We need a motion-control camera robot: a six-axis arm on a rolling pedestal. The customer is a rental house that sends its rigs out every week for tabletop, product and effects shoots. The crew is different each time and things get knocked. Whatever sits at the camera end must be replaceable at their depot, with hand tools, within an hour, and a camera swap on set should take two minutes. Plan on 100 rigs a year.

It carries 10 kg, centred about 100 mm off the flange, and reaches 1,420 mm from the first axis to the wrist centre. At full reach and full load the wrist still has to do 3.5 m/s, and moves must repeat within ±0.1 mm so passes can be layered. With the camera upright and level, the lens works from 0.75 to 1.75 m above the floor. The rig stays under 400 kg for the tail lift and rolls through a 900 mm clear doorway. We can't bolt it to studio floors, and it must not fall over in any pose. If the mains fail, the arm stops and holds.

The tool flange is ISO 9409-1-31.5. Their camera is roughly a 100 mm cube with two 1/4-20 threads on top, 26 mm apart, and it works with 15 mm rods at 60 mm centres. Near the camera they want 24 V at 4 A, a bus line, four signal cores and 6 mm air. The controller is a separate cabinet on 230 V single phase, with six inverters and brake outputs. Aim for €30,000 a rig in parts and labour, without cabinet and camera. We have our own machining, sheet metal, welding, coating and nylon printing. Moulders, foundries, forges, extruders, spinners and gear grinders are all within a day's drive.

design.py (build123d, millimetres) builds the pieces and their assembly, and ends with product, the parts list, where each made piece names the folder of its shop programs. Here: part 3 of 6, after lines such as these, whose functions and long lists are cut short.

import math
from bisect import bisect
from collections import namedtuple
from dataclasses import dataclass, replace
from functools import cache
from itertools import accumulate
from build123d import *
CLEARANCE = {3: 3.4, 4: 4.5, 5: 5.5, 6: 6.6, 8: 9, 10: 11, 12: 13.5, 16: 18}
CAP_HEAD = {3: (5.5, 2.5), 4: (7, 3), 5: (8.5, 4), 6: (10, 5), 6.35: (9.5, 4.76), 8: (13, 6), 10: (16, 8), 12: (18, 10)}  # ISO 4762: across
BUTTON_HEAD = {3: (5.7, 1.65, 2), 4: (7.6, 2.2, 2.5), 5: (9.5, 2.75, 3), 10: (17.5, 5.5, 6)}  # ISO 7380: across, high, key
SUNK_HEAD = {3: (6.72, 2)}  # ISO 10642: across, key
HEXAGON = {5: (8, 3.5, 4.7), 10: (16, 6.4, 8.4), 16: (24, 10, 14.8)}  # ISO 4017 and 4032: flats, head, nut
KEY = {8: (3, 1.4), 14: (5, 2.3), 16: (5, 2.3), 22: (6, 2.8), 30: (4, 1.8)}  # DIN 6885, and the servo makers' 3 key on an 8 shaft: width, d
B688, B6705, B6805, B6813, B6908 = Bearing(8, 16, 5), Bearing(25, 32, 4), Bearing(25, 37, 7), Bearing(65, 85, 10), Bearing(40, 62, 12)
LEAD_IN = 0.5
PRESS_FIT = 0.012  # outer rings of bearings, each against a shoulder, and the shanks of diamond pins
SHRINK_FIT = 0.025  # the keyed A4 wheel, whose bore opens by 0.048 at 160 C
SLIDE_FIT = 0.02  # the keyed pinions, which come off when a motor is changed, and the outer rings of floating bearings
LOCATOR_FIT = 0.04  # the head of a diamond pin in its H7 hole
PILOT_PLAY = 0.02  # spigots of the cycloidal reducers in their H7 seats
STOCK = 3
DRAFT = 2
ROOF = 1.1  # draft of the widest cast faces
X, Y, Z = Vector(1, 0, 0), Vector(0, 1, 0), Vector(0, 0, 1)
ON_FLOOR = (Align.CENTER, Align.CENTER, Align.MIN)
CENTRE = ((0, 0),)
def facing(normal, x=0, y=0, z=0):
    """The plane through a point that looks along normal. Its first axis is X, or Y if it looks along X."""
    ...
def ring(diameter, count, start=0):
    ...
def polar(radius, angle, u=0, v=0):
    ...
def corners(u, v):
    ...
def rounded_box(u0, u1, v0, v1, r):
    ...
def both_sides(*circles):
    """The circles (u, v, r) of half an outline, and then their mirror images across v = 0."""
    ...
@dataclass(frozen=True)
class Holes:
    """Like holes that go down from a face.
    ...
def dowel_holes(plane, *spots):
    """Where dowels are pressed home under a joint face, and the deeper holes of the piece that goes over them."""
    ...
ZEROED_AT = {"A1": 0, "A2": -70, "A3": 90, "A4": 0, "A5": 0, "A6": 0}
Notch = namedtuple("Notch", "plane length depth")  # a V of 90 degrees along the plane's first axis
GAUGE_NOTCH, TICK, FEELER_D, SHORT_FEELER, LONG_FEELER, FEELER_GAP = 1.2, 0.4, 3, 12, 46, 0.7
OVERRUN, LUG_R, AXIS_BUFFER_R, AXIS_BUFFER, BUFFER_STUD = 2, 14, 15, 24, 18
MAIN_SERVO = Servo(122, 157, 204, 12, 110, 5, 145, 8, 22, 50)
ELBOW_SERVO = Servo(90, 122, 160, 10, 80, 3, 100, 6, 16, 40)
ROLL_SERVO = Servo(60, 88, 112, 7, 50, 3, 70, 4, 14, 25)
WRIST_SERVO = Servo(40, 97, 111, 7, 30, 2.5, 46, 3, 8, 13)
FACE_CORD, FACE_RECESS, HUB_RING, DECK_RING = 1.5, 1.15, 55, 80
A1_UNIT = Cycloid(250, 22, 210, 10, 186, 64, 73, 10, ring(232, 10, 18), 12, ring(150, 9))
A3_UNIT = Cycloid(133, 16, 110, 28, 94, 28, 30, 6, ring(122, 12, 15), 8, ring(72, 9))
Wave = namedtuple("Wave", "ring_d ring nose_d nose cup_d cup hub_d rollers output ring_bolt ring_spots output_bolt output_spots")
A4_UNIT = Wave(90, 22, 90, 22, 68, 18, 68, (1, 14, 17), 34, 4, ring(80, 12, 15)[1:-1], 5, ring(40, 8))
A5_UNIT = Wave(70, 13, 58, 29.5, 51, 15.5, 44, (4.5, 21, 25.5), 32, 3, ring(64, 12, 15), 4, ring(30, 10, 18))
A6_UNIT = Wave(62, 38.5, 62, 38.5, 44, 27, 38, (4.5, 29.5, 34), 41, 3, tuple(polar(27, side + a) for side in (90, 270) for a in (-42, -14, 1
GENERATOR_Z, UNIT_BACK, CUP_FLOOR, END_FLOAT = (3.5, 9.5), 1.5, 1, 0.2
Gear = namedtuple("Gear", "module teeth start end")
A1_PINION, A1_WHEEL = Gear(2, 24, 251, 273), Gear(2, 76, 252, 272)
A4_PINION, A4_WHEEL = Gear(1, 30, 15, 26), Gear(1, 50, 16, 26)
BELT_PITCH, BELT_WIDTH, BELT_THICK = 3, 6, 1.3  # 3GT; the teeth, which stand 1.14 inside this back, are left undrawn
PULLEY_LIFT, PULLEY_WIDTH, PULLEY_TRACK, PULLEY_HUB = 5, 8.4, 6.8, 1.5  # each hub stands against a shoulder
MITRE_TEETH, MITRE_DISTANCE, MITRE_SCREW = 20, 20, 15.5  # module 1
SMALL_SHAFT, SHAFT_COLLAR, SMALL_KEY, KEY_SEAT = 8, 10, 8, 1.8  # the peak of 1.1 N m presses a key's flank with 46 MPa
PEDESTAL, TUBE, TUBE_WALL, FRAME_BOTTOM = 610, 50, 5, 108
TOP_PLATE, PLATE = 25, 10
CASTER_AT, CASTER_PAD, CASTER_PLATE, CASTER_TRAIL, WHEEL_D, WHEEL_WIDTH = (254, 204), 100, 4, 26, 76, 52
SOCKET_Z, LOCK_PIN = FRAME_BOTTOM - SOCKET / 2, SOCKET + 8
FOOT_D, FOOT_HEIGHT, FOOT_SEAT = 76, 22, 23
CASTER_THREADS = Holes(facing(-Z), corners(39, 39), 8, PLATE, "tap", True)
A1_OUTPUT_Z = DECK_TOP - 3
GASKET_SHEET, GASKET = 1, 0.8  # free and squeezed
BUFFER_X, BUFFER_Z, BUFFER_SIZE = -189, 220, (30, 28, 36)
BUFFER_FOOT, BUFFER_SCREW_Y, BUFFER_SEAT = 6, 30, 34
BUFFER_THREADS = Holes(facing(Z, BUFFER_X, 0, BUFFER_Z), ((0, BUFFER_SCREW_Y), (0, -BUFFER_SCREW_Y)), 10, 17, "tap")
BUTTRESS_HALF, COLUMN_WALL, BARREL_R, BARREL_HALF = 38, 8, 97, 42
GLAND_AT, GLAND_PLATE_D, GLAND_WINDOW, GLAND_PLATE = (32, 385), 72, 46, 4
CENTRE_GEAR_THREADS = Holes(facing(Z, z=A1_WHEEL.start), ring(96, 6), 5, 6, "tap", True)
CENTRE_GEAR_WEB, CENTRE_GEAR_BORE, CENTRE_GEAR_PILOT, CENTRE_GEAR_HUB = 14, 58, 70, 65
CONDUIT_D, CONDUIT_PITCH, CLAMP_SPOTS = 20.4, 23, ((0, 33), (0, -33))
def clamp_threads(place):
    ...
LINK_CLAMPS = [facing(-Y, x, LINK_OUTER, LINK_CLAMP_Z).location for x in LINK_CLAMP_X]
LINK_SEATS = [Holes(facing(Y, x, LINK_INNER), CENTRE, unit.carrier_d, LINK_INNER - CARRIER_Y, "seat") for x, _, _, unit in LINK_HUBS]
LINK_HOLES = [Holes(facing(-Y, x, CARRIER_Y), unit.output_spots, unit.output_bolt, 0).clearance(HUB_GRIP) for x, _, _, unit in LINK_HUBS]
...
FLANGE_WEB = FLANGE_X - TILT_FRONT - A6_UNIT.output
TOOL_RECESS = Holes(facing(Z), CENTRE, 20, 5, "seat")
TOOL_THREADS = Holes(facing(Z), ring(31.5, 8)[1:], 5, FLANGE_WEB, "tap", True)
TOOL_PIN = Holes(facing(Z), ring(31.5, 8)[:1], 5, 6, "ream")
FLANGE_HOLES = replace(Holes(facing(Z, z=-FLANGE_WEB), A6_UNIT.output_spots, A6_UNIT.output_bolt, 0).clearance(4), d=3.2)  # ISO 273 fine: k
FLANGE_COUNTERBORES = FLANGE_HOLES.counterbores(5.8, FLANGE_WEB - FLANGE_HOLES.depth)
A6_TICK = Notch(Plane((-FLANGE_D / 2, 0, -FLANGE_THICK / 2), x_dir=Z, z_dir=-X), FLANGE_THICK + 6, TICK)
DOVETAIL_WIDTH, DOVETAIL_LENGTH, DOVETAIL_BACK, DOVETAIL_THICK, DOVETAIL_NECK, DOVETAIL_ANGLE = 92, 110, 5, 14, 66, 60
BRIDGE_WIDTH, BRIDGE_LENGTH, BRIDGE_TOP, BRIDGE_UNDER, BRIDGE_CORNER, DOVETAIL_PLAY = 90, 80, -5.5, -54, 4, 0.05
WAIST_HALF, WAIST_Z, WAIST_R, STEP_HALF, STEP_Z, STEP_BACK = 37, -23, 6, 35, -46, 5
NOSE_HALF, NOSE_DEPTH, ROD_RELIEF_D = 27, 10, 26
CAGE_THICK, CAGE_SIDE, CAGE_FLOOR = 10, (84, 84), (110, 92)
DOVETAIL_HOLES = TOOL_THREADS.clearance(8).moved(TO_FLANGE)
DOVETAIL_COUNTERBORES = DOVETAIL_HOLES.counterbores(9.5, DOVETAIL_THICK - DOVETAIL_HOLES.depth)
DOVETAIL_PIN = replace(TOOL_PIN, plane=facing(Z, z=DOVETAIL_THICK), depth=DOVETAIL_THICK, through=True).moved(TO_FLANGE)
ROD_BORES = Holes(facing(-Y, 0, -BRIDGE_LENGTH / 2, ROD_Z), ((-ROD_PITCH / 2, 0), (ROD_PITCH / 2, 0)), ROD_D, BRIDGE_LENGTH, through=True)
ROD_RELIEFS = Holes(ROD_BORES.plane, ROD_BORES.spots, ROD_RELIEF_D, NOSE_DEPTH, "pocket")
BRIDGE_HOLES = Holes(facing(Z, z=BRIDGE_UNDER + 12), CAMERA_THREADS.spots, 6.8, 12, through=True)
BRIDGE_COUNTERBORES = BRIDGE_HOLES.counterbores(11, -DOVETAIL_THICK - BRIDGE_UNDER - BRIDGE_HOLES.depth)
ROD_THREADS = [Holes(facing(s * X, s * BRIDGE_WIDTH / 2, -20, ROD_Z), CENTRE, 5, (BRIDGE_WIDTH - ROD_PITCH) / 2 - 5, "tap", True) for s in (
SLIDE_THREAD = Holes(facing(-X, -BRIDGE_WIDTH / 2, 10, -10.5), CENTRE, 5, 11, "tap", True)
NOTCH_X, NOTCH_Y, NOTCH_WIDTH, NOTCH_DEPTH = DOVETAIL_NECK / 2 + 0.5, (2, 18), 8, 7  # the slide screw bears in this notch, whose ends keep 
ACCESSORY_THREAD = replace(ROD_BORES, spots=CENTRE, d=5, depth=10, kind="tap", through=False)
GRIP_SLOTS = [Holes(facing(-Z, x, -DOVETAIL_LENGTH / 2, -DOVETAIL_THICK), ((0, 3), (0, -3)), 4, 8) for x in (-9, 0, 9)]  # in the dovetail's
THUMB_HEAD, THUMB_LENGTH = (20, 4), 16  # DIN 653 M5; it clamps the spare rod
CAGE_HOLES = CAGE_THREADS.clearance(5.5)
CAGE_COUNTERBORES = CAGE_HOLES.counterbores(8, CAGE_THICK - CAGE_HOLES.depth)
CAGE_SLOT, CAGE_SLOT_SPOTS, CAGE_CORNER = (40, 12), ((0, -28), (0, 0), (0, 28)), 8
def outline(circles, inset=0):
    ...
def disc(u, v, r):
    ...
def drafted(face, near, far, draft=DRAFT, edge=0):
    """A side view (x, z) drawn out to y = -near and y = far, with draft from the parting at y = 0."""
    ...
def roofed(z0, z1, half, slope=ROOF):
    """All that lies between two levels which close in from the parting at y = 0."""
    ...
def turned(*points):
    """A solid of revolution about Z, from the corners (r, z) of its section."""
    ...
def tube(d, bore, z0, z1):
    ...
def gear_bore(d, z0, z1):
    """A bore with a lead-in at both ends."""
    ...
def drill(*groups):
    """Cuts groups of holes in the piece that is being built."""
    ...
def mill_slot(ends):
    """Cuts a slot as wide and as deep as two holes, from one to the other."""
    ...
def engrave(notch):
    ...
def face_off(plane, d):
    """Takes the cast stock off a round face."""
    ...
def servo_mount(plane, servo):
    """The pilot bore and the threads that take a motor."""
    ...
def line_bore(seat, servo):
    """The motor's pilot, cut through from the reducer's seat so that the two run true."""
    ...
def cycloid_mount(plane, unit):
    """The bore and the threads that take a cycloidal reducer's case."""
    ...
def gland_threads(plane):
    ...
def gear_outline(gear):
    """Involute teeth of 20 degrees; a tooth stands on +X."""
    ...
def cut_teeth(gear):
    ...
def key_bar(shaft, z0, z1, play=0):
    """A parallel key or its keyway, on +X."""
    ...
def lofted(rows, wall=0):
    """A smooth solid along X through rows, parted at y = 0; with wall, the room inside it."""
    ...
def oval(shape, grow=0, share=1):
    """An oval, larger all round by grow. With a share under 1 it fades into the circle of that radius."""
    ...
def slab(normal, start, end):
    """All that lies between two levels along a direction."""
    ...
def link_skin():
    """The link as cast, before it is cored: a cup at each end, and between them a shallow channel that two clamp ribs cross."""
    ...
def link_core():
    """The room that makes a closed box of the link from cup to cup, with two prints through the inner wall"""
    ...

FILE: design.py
def make_link_arm():
    with BuildPart() as link:
        add(link_skin())
        add(link_core(), mode=Mode.SUBTRACT)
        for seat in LINK_SEATS:
            face_off(seat.plane, seat.d + 30)
        face_off(A2_LUG_TIP, 2 * LUG_R + 6)
        engrave(A2_NOTCH)
        mill_slot(A3_GAUGE_SEAT)
        drill(*LINK_SEATS, *LINK_SPOT_FACES, *LINK_HOLES, *HUB_RECESSES, HUB_PORTS, *(over for _, over in LINK_DOWELS))
        drill(LINK_PORT_SEATS, LINK_PORTS, *A3_GAUGE_HOLES, TOOLING_HOLES, LINK_BOSS_THREAD, LINK_RIM_THREADS, *map(clamp_threads, LINK_CLAMPS))
        drill(LINK_EARTH_SEAT, LINK_EARTH_THREAD)
    return link.part


# ================================================================ Arm housing
def arm_pockets(wall=0):
    """The pockets between the ribs; with wall, the metal round them too."""
    pockets = []
    for circles, floor in ARM_POCKETS:
        with BuildPart() as pocket:
            extrude(-(facing(-Y, y=BRACKET_Y) * outline(circles, -0.8 - wall)), floor + wall - BRACKET_Y, taper=DRAFT)
            fillet(pocket.edges().group_by(Axis.Y)[-1], 4 + wall)
        pockets.append(pocket.solid())
    return pockets


@cache
def arm_skin():
    """The arm housing as cast, before it is cored. Its far side swells round the A4 motor"""
    with BuildPart() as skin:
        add(lofted(ARM_ROWS))
        add(Rot(0, 90, 0) * roofed(-100, ARM_FRONT + 4.5, 100), mode=Mode.INTERSECT)
        add(drafted(outline((*RIB_FRAME, (30, 40, 7), (40, -40, 7)), -RIB_WIDTH), -RIB_Y, 0) & slab(Y, RIB_Y, -12))
        add(lofted(ARM_ROWS, -RING_RIB) & drafted(outline(rounded_box(*RING_RIB_X, -100, 100, 4)), 60, 60))
        add(arm_pockets(), mode=Mode.SUBTRACT)
        add(drafted(disc(0, 0, ELBOW_R), BARREL_HALF + STOCK, BARREL_HALF + STOCK))
        add(drafted(disc(ARM_GLAND.origin.X, ARM_GLAND.origin.Z, GLAND_PLATE_D / 2 + 4), 0, ARM_FAR + STOCK))
        add(drafted(outline(rounded_box(*BRACKET_PAD, 6), -2), STOCK - BRACKET_Y, 0))
        add(drafted(disc(*INLET_AT, INLET_BOSS_R + 2), STOCK - BRACKET_Y, 0))
        add(drafted(outline(rounded_box(*OUTLET_PAD, 3)), *OUTLET_PAD_Y))
        add(drafted(outline(BRACKET_LUG), STOCK - BRACKET_LOW_Y, LUG_BACK))
        extrude(A3_BUFFER_THREADS.plane.offset(-10) * outline([(*spot, 14) for spot in A3_BUFFER_THREADS.spots]), 10 + STOCK, taper=2 * DRAFT)
    return skin.solid()


@cache
def arm_cores():
    """The motor room with its two windows; the elbow's bore"""
    with BuildPart() as room:
        add(lofted(ARM_ROWS, ARM_WALL))
        add(Solid.make_box(ARM_FRONT - 24 - ARM_ROOM_X, 300, 300, Plane((ARM_ROOM_X, -150, -150))), mode=Mode.INTERSECT)
        add([drafted(disc(0, 0, ELBOW_R - 1), 100, 100), *arm_pockets(ARM_WALL)], mode=Mode.SUBTRACT)
        add(drafted(disc(ARM_GLAND.origin.X, ARM_GLAND.origin.Z, GLAND_PLATE_D / 2 + 4 - ARM_WALL), 0, ARM_FAR - 13))
        extrude(ARM_FACE.offset(-40) * outline(ARM_MOUTH), 85)
        add(Rot(0, 90, 0) * roofed(-100, ARM_FRONT + 44, 100), mode=Mode.INTERSECT)
        add(drafted(disc(ARM_GLAND.origin.X, ARM_GLAND.origin.Z, GLAND_WINDOW / 2 + 3), 0, ARM_FAR + 30))
    bore, pilot = A3_UNIT.spigot_d / 2 - STOCK, ELBOW_SERVO.pilot / 2 - STOCK
    elbow = A3_SEAT * turned((0, 30), (bore - 2, 30), (bore, 0), (bore, -58), (pilot, -64), (pilot, -84), (pilot - 2, -115), (0, -115))
    return room.solid(), elbow


def make_arm_housing():
    with BuildPart() as arm:
        add(arm_skin())
        add(arm_cores(), mode=Mode.SUBTRACT)
        face_off(A3_SEAT, 2 * ELBOW_R)
        face_off(A3_MOTOR_SEAT, 2 * ELBOW_R)
        face_off(ARM_GLAND, GLAND_PLATE_D + 6)
        face_off(ARM_FACE, 220)
        face_off(facing(-Y, 230, BRACKET_Y, 25), 110)
        drill(*cycloid_mount(A3_SEAT, A3_UNIT), line_bore(A3_SEAT, ELBOW_SERVO), A3_MOTOR_RECESS, servo_mount(A3_MOTOR_SEAT, ELBOW_SERVO)[1], A3_PORT)
        drill(gland_threads(ARM_GLAND), CASE_THREADS.moved(ARM_FACE.location), BRACKET_THREADS, LUG_FACE, LUG_THREAD)
        drill(CASE_DOWELS[0].moved(ARM_FACE.location), A3_BUFFER_THREADS, INLET_THREAD, OUTLET_SEATS, OUTLET_THREADS, ARM_PIN_HOLE)
        mill_slot(A3_BUFFER_SEAT)
    return arm.part


def scallops():
    """Each gear-case screw lies in a groove that opens outward: its place and the groove's outer end."""
    ways = [Vector(u - (48 if u > 48 else 0), v - (math.copysign(12, v) if u > 48 else 0)).normalized() for u, v in CASE_THREADS.spots]
    return [((u, v), (u + 14 * way.X, v + 14 * way.Y)) for (u, v), way in zip(CASE_THREADS.spots, ways)]

def make_a4_gear_case():
    with BuildPart() as case:
        extrude(outline(CASE_OUTLINE), CASE_LENGTH)
        for inner, outer in scallops():
            extrude(Pos(0, 0, CASE_GRIP) * outline(((*inner, SCALLOP / 2), (*outer, SCALLOP / 2))), CASE_LENGTH, mode=Mode.SUBTRACT)
        split(bisect_by=Plane((0, GAUGE_FLAT, 0), z_dir=-Y))
        drill(A4_SEAT, A4_WHEEL_ROOM, A4_BEARING_SEAT, A4_COLLAR_ROOM, A4_SLEEVE_SEAT, A4_RING_THREADS, CASE_HOLES, CASE_DOWELS[1])
        drill(*servo_mount(A4_MOTOR_SEAT, ROLL_SERVO), A4_PINION_ROOM, A4_SCREW_ROOM, GAUGE_THREADS)
    return case.part


A4_PINION_OUTSIDE = ((11, ROLL_SERVO.spigot + 1), (12, ROLL_SERVO.spigot + 2), (12, A4_PINION.start), (16, A4_PINION.start), (16, A4_PINION.end))
A4_WHEEL_OUTSIDE = ((26, A4_WHEEL.start), (26, A4_WHEEL.end))
A4_INPUT_D = 30


def keyed_gear(gear, outside, shaft, fit):
    z0, z1 = outside[0][1], outside[-1][1]
    with BuildPart() as wheel:
        add(turned(*outside, *reversed(gear_bore(shaft + fit, z0, z1))))
        add(key_bar(shaft, z0, z1), mode=Mode.SUBTRACT)
        cut_teeth(gear)
    return wheel.part


def make_a4_pinion():
    return keyed_gear(A4_PINION, A4_PINION_OUTSIDE, ROLL_SERVO.shaft, SLIDE_FIT)


def make_a4_wheel():
    return keyed_gear(A4_WHEEL, A4_WHEEL_OUTSIDE, A4_INPUT_D, -SHRINK_FIT)


A4_SLEEVE_OUTSIDE = ((A4_SLEEVE_D / 2 - 0.3, 0), (A4_SLEEVE_D / 2 + 0.02, 1), (A4_SLEEVE_D / 2 + 0.02, A4_SLEEVE_GRIP), (11.5, A4_SLEEVE_GRIP), (11.5, A4_SLEEVE_GRIP + 1),
                     (A4_SLEEVE_D / 2, A4_SLEEVE_GRIP + 1), (A4_SLEEVE_D / 2, A4_SLEEVE_LENGTH - 1), (A4_SLEEVE_D / 2 - 0.3, A4_SLEEVE_LENGTH))
A4_SLEEVE_INSIDE = ((A4_SLEEVE_BORE / 2 + 0.6, 0), (A4_SLEEVE_BORE / 2, 1.5), (A4_SLEEVE_BORE / 2, A4_SLEEVE_LENGTH - 1.5), (A4_SLEEVE_BORE / 2 + 0.6, A4_SLEEVE_LENGTH))


def make_a4_sleeve():
    with BuildPart() as sleeve:
        add(turned(*A4_SLEEVE_OUTSIDE, *reversed(A4_SLEEVE_INSIDE)))
    return sleeve.part


GAUGE_HOLDER_HOLES = GAUGE_THREADS.clearance(20)
GAUGE_HOLDER_COUNTERBORES = GAUGE_HOLDER_HOLES.counterbores(7.5, 11)
A4_GAUGE_THREAD = Holes(facing(Y, 0, TUBE_R[0] + FEELER_GAP + SHORT_FEELER, 45), CENTRE, 8, 10, "tap", True)
A4_GAUGE_SEAT = A4_GAUGE_THREAD.counterbores(16, 12)


def make_gauge_holder():
    with BuildPart() as holder:
        with BuildSketch(Plane.ZY):
            Polygon(*GAUGE_HOLDER, align=None)
            fillet(vertices().sort_by_distance(GAUGE_HOLDER[2])[0], 5)
        extrude(amount=GAUGE_HOLDER_WIDTH / 2, both=True)
        drill(GAUGE_HOLDER_COUNTERBORES, GAUGE_HOLDER_HOLES, A4_GAUGE_SEAT, A4_GAUGE_THREAD)
    return holder.part


BRACKET_CLAMP_HOLES = Holes(Plane(ARM_CLAMP), CLAMP_SPOTS, CLEARANCE[5], BRACKET_THICK, through=True)
BRACKET_SOCKET_THREADS = {name: Holes(facing(-Y, y=BRACKET_LOW_Y - BRACKET_THICK), (spot,), 20 if name == "supply" else 12, BRACKET_THICK, "tap", True, fine=1)
                          for name, spot in BRACKET_SOCKETS.items()}


def bracket_view(stretch=0, unfold=0):
    """The bracket from the side (x, z). In the flat, its lower plate lies deeper by stretch and its tab reaches back by unfold."""
    (tip, tab, neck, front), (bottom, ledge, tab_under, top) = BRACKET_X, BRACKET_Z
    with BuildSketch() as view:
        Polygon((tip, bottom - stretch), (front, bottom - stretch), (front, top - 12), (neck, top - 10), (neck - 6, top), (tab - unfold, top), (tab - unfold, tab_under),
                (neck, tab_under), (neck, ledge - stretch), (tip + 22, ledge - stretch), align=None)
        fillet(view.vertices().filter_by(lambda v: not tip + 23 < v.X < neck + 1), 4)
        with Locations(*BRACKET_THREADS.spots, *((x, z - stretch) for x, z in (BRACKET_EYE, *LUG_THREAD.spots))):
            Circle(CLEARANCE[6] / 2, mode=Mode.SUBTRACT)
    return view.face()


def make_interface_bracket():
    upper, lower = BRACKET_Y - BRACKET_THICK / 2, BRACKET_LOW_Y - BRACKET_THICK / 2
    with BuildPart() as bracket:
        with BuildSketch(Plane.YZ):
            with BuildLine():  # joggled under the arm, so that the link passes it
                FilletPolyline((upper, 90), (upper, BRACKET_BEND_Z), (lower, BRACKET_BEND_Z + upper - lower), (lower, -100), radius=BRACKET_BEND_R + BRACKET_THICK / 2)
                offset(amount=BRACKET_THICK / 2)
            make_face()
        extrude(amount=ARM_FRONT)
        extrude(Plane.XZ * bracket_view(), 100, dir=-Y, mode=Mode.INTERSECT)
        with BuildSketch(Plane.XY.offset(BRACKET_Z[2])):
            with BuildLine():
                bend = CenterArc((BRACKET_X[1], TAB_END + BRACKET_TAB), BRACKET_BEND_R + BRACKET_THICK / 2, 90, 90)
                Line(bend @ 1, bend @ 1 - Y * BRACKET_TAB)
            trace(line_width=BRACKET_THICK)
        extrude(amount=BRACKET_Z[3] - BRACKET_Z[2])
        drill(BRACKET_CLAMP_HOLES, INLET_HOLE, *BRACKET_SOCKET_THREADS.values())
    return bracket.part


# ================================================================ Forearm and wrist
ALONG_X = facing(X)
TUBE_PAD_X, TUBE_PAD_Z = (-240, -196), 53
TUBE_PAD_THREADS = Holes(facing(Z, z=TUBE_PAD_Z), tuple((x + dx, 0) for x in TUBE_PAD_X for dx in (-8, 8)), 4, 4, "tap")
TIE_PIN_HOLE = Holes(facing(Z, TUBE_PAD_X[1], 0, TUBE_PAD_Z), CENTRE, 8, 2 * TUBE_PAD_Z - 2, "ream", True)
A4_NOTCH = Notch(facing(Z, TUBE_REAR + 5, 0, TUBE_R[0]), 20, GAUGE_NOTCH)


def tube_radius(x):
    return TUBE_R[0] + (TUBE_R[1] - TUBE_R[0]) * (x - TUBE_REAR) / (TUBE_FRONT - TUBE_REAR)


def tube_flare(end, wall=0):
    """Ahead of the rear strap the round tube eases into the wrist's oval; with wall, the room inside it."""
    sections = []
    for k in range(9):
        x = FLARE_X + (end - FLARE_X) * k / 8
        share = math.sin(math.pi / 2 * (x - FLARE_X) / (TUBE_FRONT - FLARE_X)) ** 2
        sections.append(facing(X, x) * oval(ROOT_OVAL, tube_radius(x) - share * ROOT_OVAL.high - wall, share))
    return Solid.make_loft(sections)


@cache
def forearm_skin():
    rear, front = TUBE_REAR - 5, TUBE_FRONT + 5
    with BuildPart() as skin:
        add(ALONG_X * turned((0, rear), (tube_radius(rear), rear), (tube_radius(FLARE_X), FLARE_X), (0, FLARE_X)))
        add(tube_flare(front))
        add(Rot(0, 90, 0) * roofed(rear + 1, front - 1, 80), mode=Mode.INTERSECT)
        for x in TUBE_PAD_X:
            add(drafted(outline(rounded_box(x - 16, x + 16, 30, TUBE_PAD_Z, 3)), 11, 11, edge=2))
    return skin.solid()


@cache
def forearm_core():
    """The reducer's room and the wire room, with a print at each end"""
    web, rim, skirt = A4_OUTPUT_X + TUBE_WEB + 2, TUBE_FRONT - TUBE_RIM, TUBE_SKIRT.d / 2 - 2.5
    with BuildPart() as core:
        add(tube_flare(rim, TUBE_CAST_WALL))
        chamfer(core.faces().sort_by(Axis.X)[-1].edges(), 5)
        add(ALONG_X * turned((0, TUBE_REAR - 36), (skirt, TUBE_REAR - 36), (skirt, A4_OUTPUT_X - 8), (skirt - 3, A4_OUTPUT_X - 5), (11.5, A4_OUTPUT_X - 5), (11.5, web),
                             (tube_radius(web) - TUBE_CAST_WALL - 5, web), (tube_radius(web) - TUBE_CAST_WALL, web + 5), (tube_radius(FLARE_X) - TUBE_CAST_WALL, FLARE_X), (0, FLARE_X)))
        add(ALONG_X * tube(TUBE_BORE - 5, 0, rim - 1, TUBE_FRONT + 36))
        add(Rot(0, 90, 0) * roofed(TUBE_REAR - 35, TUBE_FRONT + 35, 80), mode=Mode.INTERSECT)
    return core.solid()


def cut_wire_slot(x0, x1):
    reach = (WIRE_SLOT[1] - WIRE_SLOT[0]) / 2
    extrude(facing(X, x0) * outline(((0, -reach, WIRE_SLOT[0] / 2), (0, reach, WIRE_SLOT[0] / 2))), x1 - x0, mode=Mode.SUBTRACT)


def make_forearm_tube():
    with BuildPart() as forearm:
        add(forearm_skin())
        add(forearm_core(), mode=Mode.SUBTRACT)
        face_off(TUBE_SKIRT.plane, 120)
        face_off(FORK_SEAT.plane, 160)
        drill(TUBE_SKIRT, TUBE_SEAT, TUBE_WAY, A4_SEAL_SEAT, TUBE_HOLES, FORK_SEAT, TUBE_MOUTH, FORK_THREADS, FORK_DOWEL, TUBE_PAD_THREADS, TIE_PIN_HOLE)
        engrave(A4_NOTCH)
        cut_wire_slot(TUBE_FRONT - TUBE_RIM - 1, TUBE_FRONT)
    return forearm.part


@cache
def wrist_skin(grow=0):
    """Fork and covers as one body: it tapers from the tube to A5, and is domed about that axis."""
    with BuildPart() as skin:
        loft([facing(X, x) * Face(oval(shape, grow)) for x, shape in ((FORK_REAR, ROOT_OVAL), (0, NOSE_OVAL))], ruled=True)
        revolve(split(ALONG_X * Face(oval(NOSE_OVAL, grow)), Plane.XY, mode=Mode.PRIVATE).face(), Axis.Y, 180)
    return skin.solid()


@cache
def fork_skin():
    """The wrist fork as cast, before it is cored."""
    half, rear = FORK_HALF + 2.5, FORK_REAR - FORK_SPIGOT - 4
    with BuildPart() as skin:
        add(wrist_skin())
        extrude(facing(X, FORK_REAR) * Face(oval(ROOT_OVAL)), FORK_REAR - rear + 1, dir=-X)
        add(slab(Y, -half, half), mode=Mode.INTERSECT)
        add(Rot(0, 90, 0) * roofed(rear, 100, 60), mode=Mode.INTERSECT)
    return skin.solid()


@cache
def fork_cores():
    """The motor bay with a window on each side; the gap between the cheeks."""
    with BuildPart() as bay:
        extrude(Plane.XZ * outline(rounded_box(*BAY_X, -BAY_HALF, BAY_HALF, 1)), BAY_SIDE, both=True)
        for way in (1, -1):
            extrude(facing(way * Y, y=way * BAY_SIDE) * outline(rounded_box(*BAY_X, -BAY_WINDOW, BAY_WINDOW, 4)), 47, taper=ROOF)
    return bay.solid(), drafted(outline(rounded_box(FORK_CROTCH - 1, 65, -70, 70, 10)), FORK_GAP, FORK_GAP, edge=6)


FORK_HOLES = Holes(facing(-X, FORK_REAR), FORK_THREADS.spots, CLEARANCE[FORK_THREADS.d], FORK_GRIP, through=True)
FORK_DOWEL_HOLE = replace(FORK_DOWEL, plane=FORK_HOLES.plane, depth=FORK_GRIP + 1, through=True)


def make_wrist_fork():
    r, tip = FORK_SPIGOT_D / 2 - 0.02, FORK_REAR - FORK_SPIGOT
    with BuildPart() as fork:
        add(fork_skin())
        add(fork_cores(), mode=Mode.SUBTRACT)
        add(ALONG_X * turned((0, tip - 9), (70, tip - 9), (70, FORK_REAR), (r, FORK_REAR), (r, tip + LEAD_IN), (r - LEAD_IN, tip), (0, tip)), mode=Mode.SUBTRACT)
        for side in FORK_SIDES.values():
            face_off(side, 400)
        drill(A5_SEAT, A5_LIP, A5_RING_THREADS, CARRIER_SEAT, CARRIER_THREADS, *COVER_THREADS.values(), *PLATE_THREADS.values(), FORK_HOLES, ACCESS_HOLES)
        drill(FORK_DOWEL_HOLE, BUMPER_HOLES, *HAND_HOLE_SEATS, *HAND_HOLES)
        engrave(A5_TICK)
        cut_wire_slot(tip, BAY_X[0] + 1)
    return fork.part


TILT_NECK_R = A6_UNIT.ring_d / 2
TILT_NECK_X = math.sqrt(BALL_R ** 2 - TILT_NECK_R ** 2)


def make_tilt_housing():
    with BuildPart() as housing:
        with BuildSketch(Plane.XZ):
            with BuildLine():
                RadiusArc((-BALL_R, 0), (TILT_NECK_X, TILT_NECK_R), BALL_R)
                Polyline((TILT_NECK_X, TILT_NECK_R), (TILT_FRONT, TILT_NECK_R), (TILT_FRONT, 0), (-BALL_R, 0))
            make_face()
        revolve(axis=Axis.X)
        drill(A6_SEAT, *TILT_RELIEFS, TILT_SEAT, TILT_ROOM, TILT_HOLES, TRUNNION_THREADS, A6_RING_THREADS)
    return housing.part


# The trunnion, its bearings and the cross shaft lie along -Y of the tilt housing
CROSS_BEARINGS, SUPPORT_BEARING = (MITRE_DISTANCE, FORK_HALF - 5), FORK_HALF - 7
TRUNNION_OUTSIDE = ((TRUNNION_D / 2 - 0.5, MITRE_DISTANCE), (TRUNNION_D / 2 - 0.015, MITRE_DISTANCE + 0.5), (TRUNNION_D / 2 - 0.015, TILT_HALF), (TRUNNION_FLANGE_D / 2, TILT_HALF),
                    (TRUNNION_FLANGE_D / 2, TILT_HALF + TRUNNION_FLANGE), (14, TILT_HALF + TRUNNION_FLANGE), (14, SUPPORT_BEARING), (JOURNAL_D / 2, SUPPORT_BEARING),
                    (JOURNAL_D / 2, FORK_HALF - 0.5), (JOURNAL_D / 2 - 0.5, FORK_HALF))
CROSS_SEAT_R, SUPPORT_SEAT_R = (16 - PRESS_FIT) / 2, (B6805.outside + SLIDE_FIT) / 2
TRUNNION_INSIDE = ((8.3, MITRE_DISTANCE), (CROSS_SEAT_R, MITRE_DISTANCE + 0.3), (CROSS_SEAT_R, CROSS_BEARINGS[0] + 5), (7, CROSS_BEARINGS[0] + 5), (7, CROSS_BEARINGS[1]),
                   (CROSS_SEAT_R, CROSS_BEARINGS[1]), (CROSS_SEAT_R, FORK_HALF - 0.3), (8.3, FORK_HALF))
TRUNNION_HOLES = replace(TRUNNION_THREADS, plane=facing(Z, z=TILT_HALF)).clearance(TRUNNION_FLANGE)


def make_trunnion():
    with BuildPart() as trunnion:
        add(turned(*TRUNNION_OUTSIDE, *reversed(TRUNNION_INSIDE)))
        drill(TRUNNION_HOLES)
    return trunnion.part


CARRIER_OUTSIDE = ((CARRIER_D / 2 - 0.5, -CARRIER_DEPTH), (CARRIER_D / 2 - 0.015, 0.5 - CARRIER_DEPTH), (CARRIER_D / 2 - 0.015, 0), (CARRIER_FLANGE_D / 2, 0),
                   (CARRIER_FLANGE_D / 2, CARRIER_FLANGE))
# The support bearing's outer ring floats in the carrier against a wave spring; the reducer's bearing alone locates A5
WAVE_SPRING, WAVE_SPRING_FREE, WAVES = 1.2, 1.9, 4
CARRIER_INSIDE = ((19, -CARRIER_DEPTH), (SUPPORT_SEAT_R, 0.5 - CARRIER_DEPTH), (SUPPORT_SEAT_R, WAVE_SPRING), (15.5, WAVE_SPRING), (15.5, CARRIER_FLANGE))
CARRIER_HOLES = replace(replace(CARRIER_THREADS, plane=Plane.XY).clearance(CARRIER_FLANGE), sink=SUNK_HEAD[3][0])  # the heads lie flush, 2.8 under the track of the A6 belt


def make_bearing_carrier():
    with BuildPart() as carrier:
        add(turned(*CARRIER_OUTSIDE, *reversed(CARRIER_INSIDE)))
        drill(CARRIER_HOLES)
    return carrier.part


SHAFT_ENDS = (8, PULLEY_Y + PULLEY_WIDTH)
CROSS_SHAFT = ((3.5, SHAFT_ENDS[0]), (4, SHAFT_ENDS[0] + 0.5), (4, CROSS_BEARINGS[0] + 5), (5, CROSS_BEARINGS[0] + 5), (5, CROSS_BEARINGS[1]), (4, CROSS_BEARINGS[1]),
               (4, SHAFT_ENDS[1] - 0.5), (3.5, SHAFT_ENDS[1]))
CROSS_KEYS_Z = (SHAFT_ENDS[0] + 1 + SMALL_KEY / 2, SHAFT_ENDS[1] - 1 - SMALL_KEY / 2)
CROSS_KEYWAYS = [Holes(facing(X, SMALL_SHAFT / 2, 0, z), tuple((0, s * (SMALL_KEY - KEY[SMALL_SHAFT][0]) / 2) for s in (-1, 1)), KEY[SMALL_SHAFT][0], KEY_SEAT) for z in CROSS_KEYS_Z]
PULLEY_SPACER = PULLEY_LIFT - PULLEY_HUB


def make_cross_shaft():
    with BuildPart() as shaft:
        add(turned((0, SHAFT_ENDS[0]), *CROSS_SHAFT, (0, SHAFT_ENDS[1])))
        for keyway in CROSS_KEYWAYS:
            mill_slot(keyway)
    return shaft.part


def make_motor_plate():
    """Carries a wrist motor; its slots tension the belt"""
    bolts = ring(WRIST_SERVO.circle, 4, 45)
    ears = [(*spot, 3.8) for spot in corners(TENSION / 2, PLATE_SPOTS[0][1])]
    with BuildPart() as plate:
        with BuildSketch():
            add(outline(((*bolts[0], 4.5), *ears[:2], (*bolts[1], 4.5), (*bolts[2], 4.5), *ears[2:], (*bolts[3], 4.5))))
            Circle(WRIST_SERVO.pilot / 2 + 0.15, mode=Mode.SUBTRACT)
            with Locations(*bolts):
                Circle(CLEARANCE[3] / 2, mode=Mode.SUBTRACT)
            with Locations(*PLATE_SPOTS):
                SlotCenterToCenter(TENSION, CLEARANCE[3], mode=Mode.SUBTRACT)
        extrude(amount=MOTOR_PLATE)
    return plate.part


def make_wrist_cover():
    joint = FORK_SIDES["far"].offset(GASKET)
    holes = Holes(joint, COVER_SPOTS, 3, 0).clearance(COVER_GRIP)
    with BuildPart() as room:
        add(wrist_skin(-COVER_WALL))
        split(bisect_by=facing(X, COVER_REAR + COVER_WALL))
        drill(Holes(joint, COVER_SPOTS, COVER_BOSS_D, 1, "pocket", lift=WRIST_HALF))
    with BuildPart() as sunk:
        with BuildSketch(joint):
            add(outline(rounded_box(*COVER_FIELD, 2)))
            with Locations(*COVER_DIMPLES):
                Circle(2.5)
        extrude(amount=WRIST_HALF)
        add(wrist_skin(-COVER_SINK), mode=Mode.SUBTRACT)
    with BuildPart() as cover:
        add(wrist_skin())
        split(bisect_by=joint)
        split(bisect_by=facing(X, COVER_REAR))
        add([room.part, sunk.part], mode=Mode.SUBTRACT)
        drill(holes, holes.counterbores(6.4, WRIST_HALF))
    return cover.part


def make_cover_gasket():
    rim = both_sides((0, 0, NOSE_R), (COVER_REAR + 3, NOSE_R - 1.5, 3))
    with BuildPart() as gasket:
        with BuildSketch():
            add(outline(rim))
            add(outline(rim, COVER_WALL + 0.5), mode=Mode.SUBTRACT)
            with Locations(*COVER_SPOTS):
                Circle(COVER_BOSS_D / 2 + 0.8)
                Circle(CLEARANCE[3] / 2, mode=Mode.SUBTRACT)
        extrude(amount=GASKET_SHEET)
    return gasket.part


FLANGE_OUTSIDE = ((FLANGE_D / 2, -FLANGE_THICK), (FLANGE_D / 2, -FLANGE_SPIGOT - 0.5), (FLANGE_D / 2 - 0.5, -FLANGE_SPIGOT), (FLANGE_SPIGOT_D / 2 - 0.01, -FLANGE_SPIGOT),
                  (FLANGE_SPIGOT_D / 2 - 0.01, -0.5), (FLANGE_SPIGOT_D / 2 - 0.5, 0))
FLANGE_SEAT = Holes(facing(-Z, z=-FLANGE_THICK), CENTRE, A6_UNIT.hub_d, FLANGE_THICK - FLANGE_WEB, "seat")


def make_tool_flange():
    with BuildPart() as flange:
        add(turned((0, -FLANGE_THICK), *FLANGE_OUTSIDE, (0, 0)))
        drill(FLANGE_SEAT, TOOL_RECESS, TOOL_THREADS, TOOL_PIN, FLANGE_COUNTERBORES, FLANGE_HOLES)
        engrave(A6_TICK)
    return flange.part


# ================================================================ Camera mount
def dovetail_half(z):
    return DOVETAIL_NECK / 2 - (z + DOVETAIL_BACK) / math.tan(math.radians(DOVETAIL_ANGLE))


def mirrored(points):
    return [*points, *((-u, v) for u, v in reversed(points))]


DOVETAIL_SPIGOT_D, DOVETAIL_SPIGOT = TOOL_RECESS.d - 0.04, 3


def make_dovetail_plate():
    r = DOVETAIL_SPIGOT_D / 2
    with BuildPart() as plate:
        with BuildSketch(Plane.XZ):
            Polygon(*mirrored([(dovetail_half(1 - DOVETAIL_THICK), -DOVETAIL_THICK), (dovetail_half(1 - DOVETAIL_THICK), 1 - DOVETAIL_THICK), (DOVETAIL_NECK / 2, -DOVETAIL_BACK),
                               (DOVETAIL_WIDTH / 2, -DOVETAIL_BACK), (DOVETAIL_WIDTH / 2, 0)]), align=None)
        extrude(amount=DOVETAIL_LENGTH / 2, both=True)
        add(turned((0, 0), (r, 0), (r, DOVETAIL_SPIGOT - LEAD_IN), (r - LEAD_IN, DOVETAIL_SPIGOT), (0, DOVETAIL_SPIGOT)))
        notch = outline([(-NOTCH_X - NOTCH_WIDTH / 2, y, NOTCH_WIDTH / 2) for y in NOTCH_Y])
        extrude(Pos(0, 0, -DOVETAIL_THICK) * notch, NOTCH_DEPTH, dir=Z, mode=Mode.SUBTRACT)
        for slot in GRIP_SLOTS:
            mill_slot(slot)
        drill(DOVETAIL_COUNTERBORES, DOVETAIL_HOLES, DOVETAIL_PIN)
    return plate.part


def make_camera_bridge():
    with BuildPart() as bridge:
        with BuildSketch(Plane.XY.offset(BRIDGE_UNDER)):
            RectangleRounded(BRIDGE_WIDTH, BRIDGE_LENGTH, BRIDGE_CORNER)
        extrude(amount=BRIDGE_TOP - BRIDGE_UNDER)
        with BuildSketch(Plane.XZ):
            Polygon(*mirrored([(dovetail_half(z) + DOVETAIL_PLAY, z) for z in (-DOVETAIL_THICK, BRIDGE_TOP)]), align=None)
            for s in (-1, 1):
                add(outline([(s * x, WAIST_Z, WAIST_R) for x in (WAIST_HALF + WAIST_R, BRIDGE_WIDTH)]))
        extrude(amount=BRIDGE_LENGTH, both=True, mode=Mode.SUBTRACT)
        foot, front = slab(Z, BRIDGE_UNDER, STEP_Z), -BRIDGE_LENGTH / 2
        add([foot & slab(way, STEP_HALF, BRIDGE_WIDTH) for way in (X, -X)], mode=Mode.SUBTRACT)
        add(foot & slab(Y, front, front + STEP_BACK), mode=Mode.SUBTRACT)
        add([slab(Y, front, front + NOSE_DEPTH) & slab(way, NOSE_HALF, BRIDGE_WIDTH) for way in (X, -X)], mode=Mode.SUBTRACT)
        drill(ROD_RELIEFS, ROD_BORES, BRIDGE_COUNTERBORES, BRIDGE_HOLES, *ROD_THREADS, SLIDE_THREAD, ACCESSORY_THREAD)
    return bridge.part


def cage_view(size):
    with BuildSketch() as view:
        RectangleRounded(*size, CAGE_CORNER)
        with Locations(*CAGE_SLOT_SPOTS):
            SlotOverall(*CAGE_SLOT, mode=Mode.SUBTRACT)
    return view.face()


def cage_plate(size):
    with BuildPart() as plate:
        extrude(cage_view(size), CAGE_THICK)
        drill(CAGE_COUNTERBORES, CAGE_HOLES)
    return plate.part


def make_cage_side():
    return cage_plate(CAGE_SIDE)


def make_cage_floor():
    return cage_plate(CAGE_FLOOR)


# ================================================================ Bought parts
def shank(d, length):
    tip = min(0.12 * d, 0.6)
    return (0, -length), (d / 2 - tip, -length), (d / 2, tip - length), (d / 2, 0)


def hexagon(flats, z):
    return Face(Wire.make_polygon([(*spot, z) for spot in ring(flats / math.cos(math.pi / 6), 6)]))


@cache
def screw(standard, d, length):
    with BuildPart() as bolt:
        if standard == "ISO4017":
            add(turned(*shank(d, length), (0, 0)))
            extrude(hexagon(HEXAGON[d][0], 0), HEXAGON[d][1])
        elif standard == "ISO4026":
            add(turned(*shank(d, length), (0, 0)))
            extrude(hexagon(d / 2, 0), -d / 2, mode=Mode.SUBTRACT)
        elif standard == "ISO10642":
            across, key = SUNK_HEAD[d]
            add(turned(*shank(d, length)[:-1], (d / 2, (d - across) / 2), (across / 2, 0), (0, 0)))
            extrude(hexagon(key, 0), -0.4 * d, mode=Mode.SUBTRACT)
        elif standard == "ISO7380":
            across, high, key = BUTTON_HEAD[d]
            add(turned(*shank(d, length), (across / 2, 0), (across / 2, 0.15 * high), (0.39 * across, 0.65 * high), (0.22 * across + 0.1, high), (0, high)))
            extrude(hexagon(key, high), -0.6 * high, mode=Mode.SUBTRACT)
        else:
            across, key = CAP_HEAD[d]
            add(turned(*shank(d, length), (across / 2, 0), (across / 2, 0.9 * d), (across / 2 - 0.1 * d, d), (0, d)))
            extrude(hexagon(key, d), -0.55 * d, mode=Mode.SUBTRACT)
    return bolt.part


def nut(d):
    with BuildPart() as piece:
        extrude(hexagon(HEXAGON[d][0], 0), HEXAGON[d][2])
        Hole(d / 2)
    return piece.part


def make_thumb_screw():
    across, high = THUMB_HEAD
    with BuildPart() as thumb:
        with BuildSketch():
            Circle(across / 2)
            with PolarLocations(across / 2, 30):
                Circle(0.5, mode=Mode.SUBTRACT)
        extrude(amount=high)
        add(turned(*shank(ROD_THREADS[0].d, THUMB_LENGTH), (0, 0)))
    return thumb.part


def lock_nut():
    """ISO 7040 M5, with its nylon insert."""
    return nut(5) + turned((2.5, 4.7), (3.75, 4.7), (3.2, 6.2), (2.5, 6.2))


def pin(d, length):
    return turned((0, 0), (d / 2 - 0.5, 0), (d / 2, 0.5), (d / 2, length - 0.5), (d / 2 - 0.5, length), (0, length))

def diamond_pin(d, length, grip):
    """Round where it is pressed in; above that, a head with a sliding fit, on which four flats leave two lands on Y."""
    with BuildPart() as locator:
        add(pin(d + PRESS_FIT, length))
        add(tube(2 * d, d - LOCATOR_FIT, grip, length), mode=Mode.SUBTRACT)
        with BuildSketch(Plane.XY.offset(grip)):
            Circle(d)
            Polygon((0.35 * d, 0), (0, 0.7 * d), (-0.35 * d, 0), (0, -0.7 * d), align=None, mode=Mode.SUBTRACT)
        extrude(amount=length, mode=Mode.SUBTRACT)
    return locator.part


def washer(outside, bore, thick):
    return tube(outside, bore, 0, thick)


def make_wave_spring():
    """At its free height, about the middle of its room."""
    thick = 0.4
    rise = (WAVE_SPRING_FREE - thick) / 2
    rims = [Edge.make_spline([(*polar(r, a), (WAVE_SPRING - thick) / 2 + rise * math.cos(math.radians(WAVES * a))) for a in range(0, 360, 15)], periodic=True) for r in (15.6, 18.2)]
    return Solid.extrude(Face.make_surface_from_curves(*rims), Z * thick)


def bearing_rings(bore, outside, width):
    split_d = bore + 0.32 * (outside - bore)
    return tube(split_d, bore, 0, width), tube(outside, split_d + 0.1, 0, width)


def levelling_foot(thread):
    r = FOOT_D / 2
    return turned((0, 0), (r - 2, 0), (r, 2), (r, FOOT_HEIGHT - 3), (r - 3, FOOT_HEIGHT), (thread, FOOT_HEIGHT + 3), (0.85 * thread, FOOT_SEAT + thread + 1),
                  (thread / 2, FOOT_SEAT + thread + 1), (thread / 2, FOOT_SEAT), (0, FOOT_SEAT))


WHEEL_AXLE = facing(X, 0, -CASTER_TRAIL, WHEEL_D / 2 - FRAME_BOTTOM + PLATE + 1)  # the jacks hold the wheels 1 off the floor


def swivel_race(gap=0):
    return turned((0, -CASTER_PLATE), (30 + gap, -CASTER_PLATE), (30 + gap, gap - 9), (33 + gap, gap - 9), (33 + gap, -14 - gap), (0, -14 - gap))


def make_caster_plate():
    with BuildPart() as plate:
        extrude(outline(rounded_box(-48, 48, -48, 48, 6)), -CASTER_PLATE)
        add(swivel_race())
        drill(CASTER_THREADS.clearance(CASTER_PLATE))
    return plate.part


def make_caster_fork():
    half = WHEEL_WIDTH / 2
    with BuildPart() as fork:
        add(turned((0, -CASTER_PLATE - 0.5), (36, -CASTER_PLATE - 0.5), (39, -8), (39, -13), (34, -18), (0, -18)))
        for x in (half + 0.5, -half - 4.5):
            extrude(facing(X, x) * outline(((-24, -15, 3), (-CASTER_TRAIL, WHEEL_AXLE.origin.Z, 13), (20, -22, 3), (20, -15, 3))), 4)
        add(WHEEL_AXLE * tube(12, 0, -half - 4, half + 4))
        for way in (1, -1):
            extrude(WHEEL_AXLE * hexagon(13, way * (half + 4.5)), way * 3)
        extrude(facing(X, -18) * outline(((-30, -15, 1.5), (-66, -22, 1.5))), 36)  # wheel guard
        add(swivel_race(0.05), mode=Mode.SUBTRACT)
    return fork.part


def make_caster_wheel():
    with BuildPart() as wheel:
        Cylinder(WHEEL_D / 2, WHEEL_WIDTH)
        fillet(wheel.edges().filter_by(GeomType.CIRCLE), 7)
        Hole(6.05)
    return wheel.part


def make_lock_pin():
    with BuildPart() as lock:
        add(turned(*shank(8, LOCK_PIN), (7, 0), (7, 8), (0, 8)))
        with Locations(Pos(0, 0, 19) * Rot(90, 0, 0)):
            Torus(14, 1.3)
    return lock.part


def servo_sockets(servo):
    """Where the power and the resolver plug go in: planes that look the way the plugs come out"""
    if servo is WRIST_SERVO:
        return [facing(-X, 8, servo.frame / 2 + 4.4, FORK_HALF + dz) for dz in (-7, 7)]
    if servo is ROLL_SERVO:
        return [facing(Z, 0, dy, servo.length) for dy in (-12, 12)]
    return [facing(-Z, dx, servo.frame / 2 + 18, servo.body - 4) for dx in (-17, 17)]


def servo_stator(servo):
    """Housing, winding, brake and resolver; the flange lies on z = 0."""
    half, holes = servo.frame / 2, servo_mount(Plane.XY, servo)[1]
    with BuildPart() as stator:
        with BuildSketch():
            RectangleRounded(servo.frame, servo.frame, 0.07 * servo.frame)
        extrude(amount=servo.body)
        chamfer(stator.edges().group_by(Axis.Z)[-1], 0.03 * servo.frame)
        for u, v in holes.spots:
            flute = outline(((u, v, servo.bolt + 1), (2 * u, 2 * v, 0.3 * servo.circle)))
            extrude(Pos(0, 0, servo.flange) * flute, servo.body, mode=Mode.SUBTRACT)
        for z in (0.16 * servo.body, 0.72 * servo.body):  # seams of the end shields
            extrude(Pos(0, 0, z) * (disc(0, 0, servo.frame) - outline(rounded_box(-half, half, -half, half, 2), 0.6)), 1, dir=Z, mode=Mode.SUBTRACT)
        with BuildSketch(Plane.XY.offset(servo.body)) as cap:
            RegularPolygon(0.37 * servo.frame, 8, major_radius=False, rotation=22.5)
            fillet(cap.vertices(), 0.1 * servo.frame)
        extrude(amount=servo.length - servo.body, taper=4)
        fillet(stator.edges().group_by(Axis.Z)[-1], 0.035 * servo.frame)
        add(turned((0, -servo.spigot), (servo.pilot / 2 - 0.5, -servo.spigot), (servo.pilot / 2 - 0.015, 0.5 - servo.spigot), (servo.pilot / 2 - 0.015, 0), (0, 0)))
        if servo is WRIST_SERVO:
            add(Solid.make_box(10, 9.4, 30, Plane((8, half - 1, FORK_HALF - 14))))
        elif servo is not ROLL_SERVO:
            for socket in servo_sockets(servo):
                add(socket * turned((0, 0), (12, 0), (12, -24), (9, -27), (0, -27)))
                add(facing(Y, socket.origin.X, 0, servo.body + 12) * tube(19, 0, 0, socket.origin.Y))
        add(turned(*rotor_profile(servo, 0.05)), mode=Mode.SUBTRACT)
        drill(WRIST_SERVO_THREADS if servo is WRIST_SERVO else holes.clearance(servo.flange))
    return stator.part


WRIST_SERVO_THREADS = Holes(facing(-Z), ring(WRIST_SERVO.circle, 4, 45), WRIST_SERVO.bolt, WRIST_SERVO.flange, "tap", True)


def rotor_profile(servo, gap=0):
    """Shaft with its shoulder, magnet drum, brake disc and resolver rotor."""
    r, shoulder, points = servo.shaft / 2 + gap, -servo.spigot - 1, []
    for radius, start, end in ((0.25, 0.12, 0.52), (0.3, 0.62, 0.66), (0.16, 0.82, 0.9)):
        z0, z1 = start * servo.length - gap, end * servo.length + gap
        points += [(r, z0), (radius * servo.frame + 10 * gap, z0), (radius * servo.frame + 10 * gap, z1), (r, z1)]
    return (0, -servo.reach), (r - 0.5, -servo.reach), (r, 0.5 - servo.reach), (r, shoulder), (r + 2, shoulder), (r + 2, points[0][1]), *points[1:-1], (0, points[-1][1])


def shaft_thread(servo):
    return Holes(facing(-Z, z=-servo.reach), CENTRE, 8 if servo is MAIN_SERVO else 5, 16, "tap")  # DIN 332-D


def servo_rotor(servo):
    with BuildPart() as rotor:
        add(turned(*rotor_profile(servo)))
        if servo is WRIST_SERVO:
            add(key_bar(servo.shaft, 1 - servo.reach, 1 + SMALL_KEY - servo.reach, 0.04))
        else:
            add(key_bar(servo.shaft, 2 - servo.reach, -7, 0.04))
            drill(shaft_thread(servo))
    return rotor.part


def output_threads(unit):
    deepest = unit.output - unit.cup - 3.5 if isinstance(unit, Wave) else 20
    return Holes(facing(Z, z=unit.output), unit.output_spots, unit.output_bolt, min(2.4 * unit.output_bolt, deepest), "tap")


O_RING, O_RING_Z = 2, -5


def cycloid_case(unit):
    spigot, bore, nose = (unit.spigot_d - PILOT_PLAY) / 2, unit.carrier_d / 2 + 0.04, unit.output - 6
    with BuildPart() as case:
        add(turned((bore, -unit.spigot), (spigot - 1, -unit.spigot), (spigot, 1 - unit.spigot), (spigot, 0), (unit.flange_d / 2, 0), (unit.flange_d / 2, unit.flange - 0.5),
                   (unit.flange_d / 2 - 0.5, unit.flange), (spigot, unit.flange), (spigot, nose - 1), (spigot - 1, nose), (bore, nose)))
        add(tube(unit.carrier_d + 8.1, 0, 1.95, 14.05), mode=Mode.SUBTRACT)  # main bearing
        add(tube(unit.spigot_d + 1, unit.spigot_d - 1.6 * O_RING, O_RING_Z - 1.35, O_RING_Z + 1.35), mode=Mode.SUBTRACT)
        drill(cycloid_mount(Plane.XY, unit)[1].clearance(unit.flange))
        if unit is A3_UNIT:
            rim = Plane((unit.flange_d / 2, 0, unit.flange / 2), x_dir=Z, z_dir=X)
            engrave(Notch(Plane(Rot(0, 0, 180 + ZEROED_AT["A3"]) * rim.location), unit.flange + 2, GAUGE_NOTCH))
    return case.part


def o_ring(unit):
    return Solid.make_torus(unit.spigot_d / 2 - 0.3 * O_RING, O_RING / 2)


def face_ring(bore):
    return Solid.make_torus((bore + FACE_CORD) / 2, FACE_CORD / 2)


def cycloid_carrier(unit):
    r = (unit.carrier_d - PILOT_PLAY) / 2
    with BuildPart() as carrier:
        add(turned((unit.bore / 2, 4 - unit.spigot), (r, 4 - unit.spigot), (r, unit.output - 0.5), (r - 0.5, unit.output), (unit.bore / 2, unit.output)))
        add(tube(unit.carrier_d + 8, unit.bore, 2, 14))
        drill(output_threads(unit))
        if unit in CARRIER_DOWELS:
            drill(dowel_holes(facing(Z, z=unit.output), CARRIER_DOWELS[unit])[0])
    return carrier.part


INPUT_GEAR_END = 18


def input_gear(unit, servo):
    motor = -2 * BARREL_HALF
    teeth = Gear(1.25, 14 if servo is MAIN_SERVO else 12, INPUT_GEAR_END - 12, INPUT_GEAR_END)
    with BuildPart() as gear:
        add(tube(unit.bore - 2, 0, motor + servo.spigot + 1, 8 - unit.spigot))
        add(tube(teeth.module * (teeth.teeth + 2), 0, 8 - unit.spigot, teeth.start))
        extrude(Pos(0, 0, teeth.start) * gear_outline(teeth), teeth.end - teeth.start, dir=Z)
        add([tube(servo.shaft + 0.02, 0, motor, motor + servo.reach), key_bar(servo.shaft, motor, motor + servo.reach)], mode=Mode.SUBTRACT)
        add(tube(CLEARANCE[shaft_thread(servo).d], 0, motor, teeth.end), mode=Mode.SUBTRACT)
    return gear.part


def make_a1_input():
    top, r = A1_WHEEL.start, A1_UNIT.bore / 2 - 0.05
    with BuildPart() as hollow_gear:
        add(turned((CENTRE_GEAR_BORE / 2, A1_OUTPUT_Z + 8), (r, A1_OUTPUT_Z + 8), (r, top - 6), (55, top - 6), (55, top), (CENTRE_GEAR_PILOT / 2 - 0.02, top),
                   (CENTRE_GEAR_PILOT / 2 - 0.02, top + 3), (CENTRE_GEAR_BORE / 2, top + 3)))
        drill(CENTRE_GEAR_THREADS)
    return hollow_gear.part


def shaft_seal(shaft, outside, width):
    lip, outer = shaft / 2 - 0.3, outside / 2 + 0.05
    return turned((lip, 1.5), (lip + 2, 0.5), (lip + 2.5, width - 2), (outer - 2, width - 2), (outer - 2, 0), (outer, 0), (outer, width), (lip + 1, width), (lip + 1, 4), (lip, 2.5))


RING_HEAD = 4
A5_RING_HOLES = Holes(facing(-Z, z=RING_HEAD), A5_UNIT.ring_spots, CLEARANCE[3], A5_UNIT.ring - RING_HEAD, through=True)
A6_RING_HOLES = Holes(facing(Z, z=A6_UNIT.ring - RING_HEAD), A6_UNIT.ring_spots, CLEARANCE[3], A6_UNIT.ring - RING_HEAD, through=True)
NECK_TICK = Notch(Plane((-A6_UNIT.ring_d / 2, 0, A6_UNIT.ring / 2), x_dir=Z, z_dir=-X), A6_UNIT.ring + 2, TICK)  # meets the ticks of fork and flange
# The wave generators of A4 and A5 each run between two sealed ball bearings: one in the output flange, one in the gear case or the unit's back wall
A4_FRONT_BEARING_Z, A5_BEARINGS_Z = A4_UNIT.cup + 1, (1, A5_UNIT.cup + 1)


def bearing_room(bearing, z, end_float=0):
    """The seat of an outer ring whose shoulder lies above it, and the relief that keeps the inner ring free."""
    top = z + bearing.width + end_float
    return turned((0, z - 2), (bearing.outside / 2, z - 2), (bearing.outside / 2, top), (bearing.outside / 2 - 1, top), (bearing.outside / 2 - 1, top + 1), (0, top + 1))


def roller_set(unit, gap=0):
    """The room that the crossed rollers sweep; they are drawn as one with the output hub"""
    height, start, end = unit.rollers
    return tube(unit.hub_d + 2 * (height + gap), unit.hub_d - 1, start - gap, end + gap)


def circular_spline(unit):
    """The fixed ring of a strain-wave unit, with the outer race of its crossed-roller bearing."""
    with BuildPart() as spline:
        add(tube(unit.nose_d - 0.04, unit.hub_d + 0.06, 0, unit.nose))
        add([tube(unit.cup_d + 0.06, 0, 0, unit.cup + CUP_FLOOR + 0.5), roller_set(unit, 0.05)], mode=Mode.SUBTRACT)
        if unit is A4_UNIT:
            drill(replace(A4_RING_THREADS, plane=Plane.XY).clearance(unit.ring))
        else:
            add(tube(unit.cup_d + 1, SHAFT_COLLAR + 0.1, 0, UNIT_BACK))
        if unit is A5_UNIT:
            boss = A5_BEARINGS_Z[0] + B688.width
            add([tube(unit.ring_d - 0.04, unit.nose_d - 1, RING_HEAD, unit.ring), tube(B688.outside + 6, 0, 0, boss)])
            add(Rot(180, 0, 0) * bearing_room(B688, -boss), mode=Mode.SUBTRACT)
            drill(A5_RING_HOLES)
        if unit is A6_UNIT:
            add(tube(A6_BOSS_D - 0.04, SHAFT_COLLAR + 0.1, -A6_BOSS, 0))
            drill(A6_RING_HOLES, A6_RING_HOLES.counterbores(5.8, RING_HEAD))
            engrave(NECK_TICK)
    return spline.part


def flexspline(unit):
    """The cup and output flange, with the inner race."""
    r, rim, floor, bore = unit.hub_d / 2 - 0.02, unit.cup_d / 2 - 0.02, unit.cup + CUP_FLOOR, A4_SLEEVE_D + 2 if unit is A4_UNIT else 0
    with BuildPart() as cup:
        add(turned((bore / 2, floor), (r, floor), (r, unit.output - 0.5), (r - 0.5, unit.output), (bore / 2, unit.output)))
        add([tube(2 * rim, bore, 2, floor), roller_set(unit)])
        mouth = 0 if unit is A4_UNIT else GENERATOR_Z[0] - 0.05
        add([tube(unit.cup_d - 5.9, 0, mouth, GENERATOR_Z[1] + 0.05), tube(unit.cup_d - 10, 0, 2, unit.cup)], mode=Mode.SUBTRACT)
        if unit is not A6_UNIT:
            add(bearing_room(B6705, A4_FRONT_BEARING_Z, END_FLOAT) if unit is A4_UNIT else bearing_room(B688, A5_BEARINGS_Z[1], END_FLOAT), mode=Mode.SUBTRACT)
        drill(output_threads(unit))
    return cup.part


def wave_generator(unit):
    with BuildPart() as generator:
        add(tube(unit.cup_d - 6, 0, *GENERATOR_Z))
        if unit is A4_UNIT:
            rear, start, end = (z - A4_SEAT_Z for z in (A4_BEARING_Z, A4_WHEEL.start, A4_WHEEL.end))
            add([tube(B6705.bore, 0, rear, A4_FRONT_BEARING_Z + B6705.width), tube(B6705.bore + 2, 0, rear + B6705.width, A4_FRONT_BEARING_Z)])
            add([tube(A4_INPUT_D + 6, 0, end, GENERATOR_Z[0]), tube(A4_INPUT_D, 0, start, end), key_bar(A4_INPUT_D, start + 1, end, 0.04)])
            Hole(A4_SLEEVE_D / 2 + 1)
        else:
            tip, end = (A5_BACK_Y - PULLEY_Y - PULLEY_WIDTH, A5_BEARINGS_Z[1] + B688.width) if unit is A5_UNIT else (SHAFT_ENDS[0] - TILT_FRONT, 5)
            if unit is A5_UNIT:
                shoulder = A5_BEARINGS_Z[0] + B688.width
                add(tube(B688.outside + 8, 0, 0, shoulder + 0.7), mode=Mode.SUBTRACT)
                add([tube(SHAFT_COLLAR, 0, shoulder, A5_BEARINGS_Z[1]), tube(SHAFT_COLLAR, 0, A5_BACK_Y - PULLEY_Y + PULLEY_HUB, A5_BEARINGS_Z[0])])
            else:
                add(tube(SHAFT_COLLAR, 0, MITRE_DISTANCE - TILT_FRONT, end))
            add([Pos(0, 0, tip) * pin(SMALL_SHAFT, end - tip), key_bar(SMALL_SHAFT, tip + 1, tip + 1 + SMALL_KEY, 0.04)])
    return generator.part


def make_small_key():
    with BuildPart() as key:
        with BuildSketch(Plane.ZY.offset(KEY_SEAT - SMALL_SHAFT / 2)):
            SlotOverall(SMALL_KEY - 0.1, KEY[SMALL_SHAFT][0] - 0.01)
        extrude(amount=-KEY[SMALL_SHAFT][0])
    return key.part


def pulley_radius(teeth):
    return teeth * BELT_PITCH / math.tau - 0.38


def set_screw_threads(z, radius):
    """One screw bears on the key, the other on the shaft, square to it."""
    return [Holes(facing(way, *(way * radius + Z * z)), CENTRE, 3, radius - SMALL_SHAFT / 2 + 0.5, "tap", True) for way in (X, Y)]


def cut_keyed_bore(z, radius):
    Hole(SMALL_SHAFT / 2 + 0.005)
    add(key_bar(SMALL_SHAFT, -PULLEY_HUB, MITRE_DISTANCE), mode=Mode.SUBTRACT)
    drill(*set_screw_threads(z, radius))


def pulley(teeth, width, flanged):
    r = pulley_radius(teeth)
    with BuildPart() as wheel:
        with BuildSketch():
            Circle(r)
            with PolarLocations(r - 0.25, teeth):
                Circle(0.9, mode=Mode.SUBTRACT)
        extrude(amount=width)
        add(tube(SHAFT_COLLAR + 3, 0, -PULLEY_HUB, 0))
        if flanged:
            flange = (width - PULLEY_TRACK) / 2
            add([tube(2 * r + 4, 0, z, z + flange) for z in (0, width - flange)])
        cut_keyed_bore(width / 2, r)
    return wheel.part


def belt(motor_x, pulleys):
    wheels = ((motor_x, 0, pulley_radius(pulleys.motor_teeth)), (0, 0, pulley_radius(pulleys.driven_teeth)))
    with BuildPart() as loop:
        extrude(outline(wheels, -BELT_THICK) - outline(wheels, -0.02), BELT_WIDTH / 2, both=True)
    return loop.part


def make_mitre_gear():
    """The apex of the pitch cone lies at the origin."""
    pitch_r, step = MITRE_TEETH / 2, math.tau / MITRE_TEETH
    flank = ((0.83, 0.27), (1, 0.215), (1.15, 0.075))  # radius over pitch radius, half thickness over pitch
    heel = [(r * math.cos((k + side * t) * step), r * math.sin((k + side * t) * step)) for k in range(MITRE_TEETH) for side in (-1, 1) for r, t in flank[::-side]]
    with BuildPart() as gear:
        add(Solid.make_loft([Wire.make_polygon([(u * z, v * z, z) for u, v in heel]) for z in (6, 11.5)], ruled=True))
        add(turned((0, 8), (6.3, 8), (7.7, 6.6), (pitch_r + 1, pitch_r - 1), (pitch_r - 1.2, pitch_r + 1.2), (0, pitch_r + 1.2)), mode=Mode.INTERSECT)
        add([tube(16, 0, 11, MITRE_DISTANCE - 1), tube(SHAFT_COLLAR, 0, 11, MITRE_DISTANCE)])
        cut_keyed_bore(MITRE_SCREW, 8)
    return gear.part


def make_stop_buffer():
    with BuildPart() as buffer:
        Box(*BUFFER_SIZE, align=ON_FLOOR)
        fillet(buffer.edges().filter_by_position(Axis.Z, 1, 99), 2)
        extrude(outline([(*spot, BUFFER_SIZE[0] / 2 - 1) for spot in BUFFER_THREADS.spots]), BUFFER_FOOT, dir=Z)
        drill(replace(BUFFER_THREADS, plane=Plane.XY).clearance(BUFFER_FOOT))
    return buffer.part
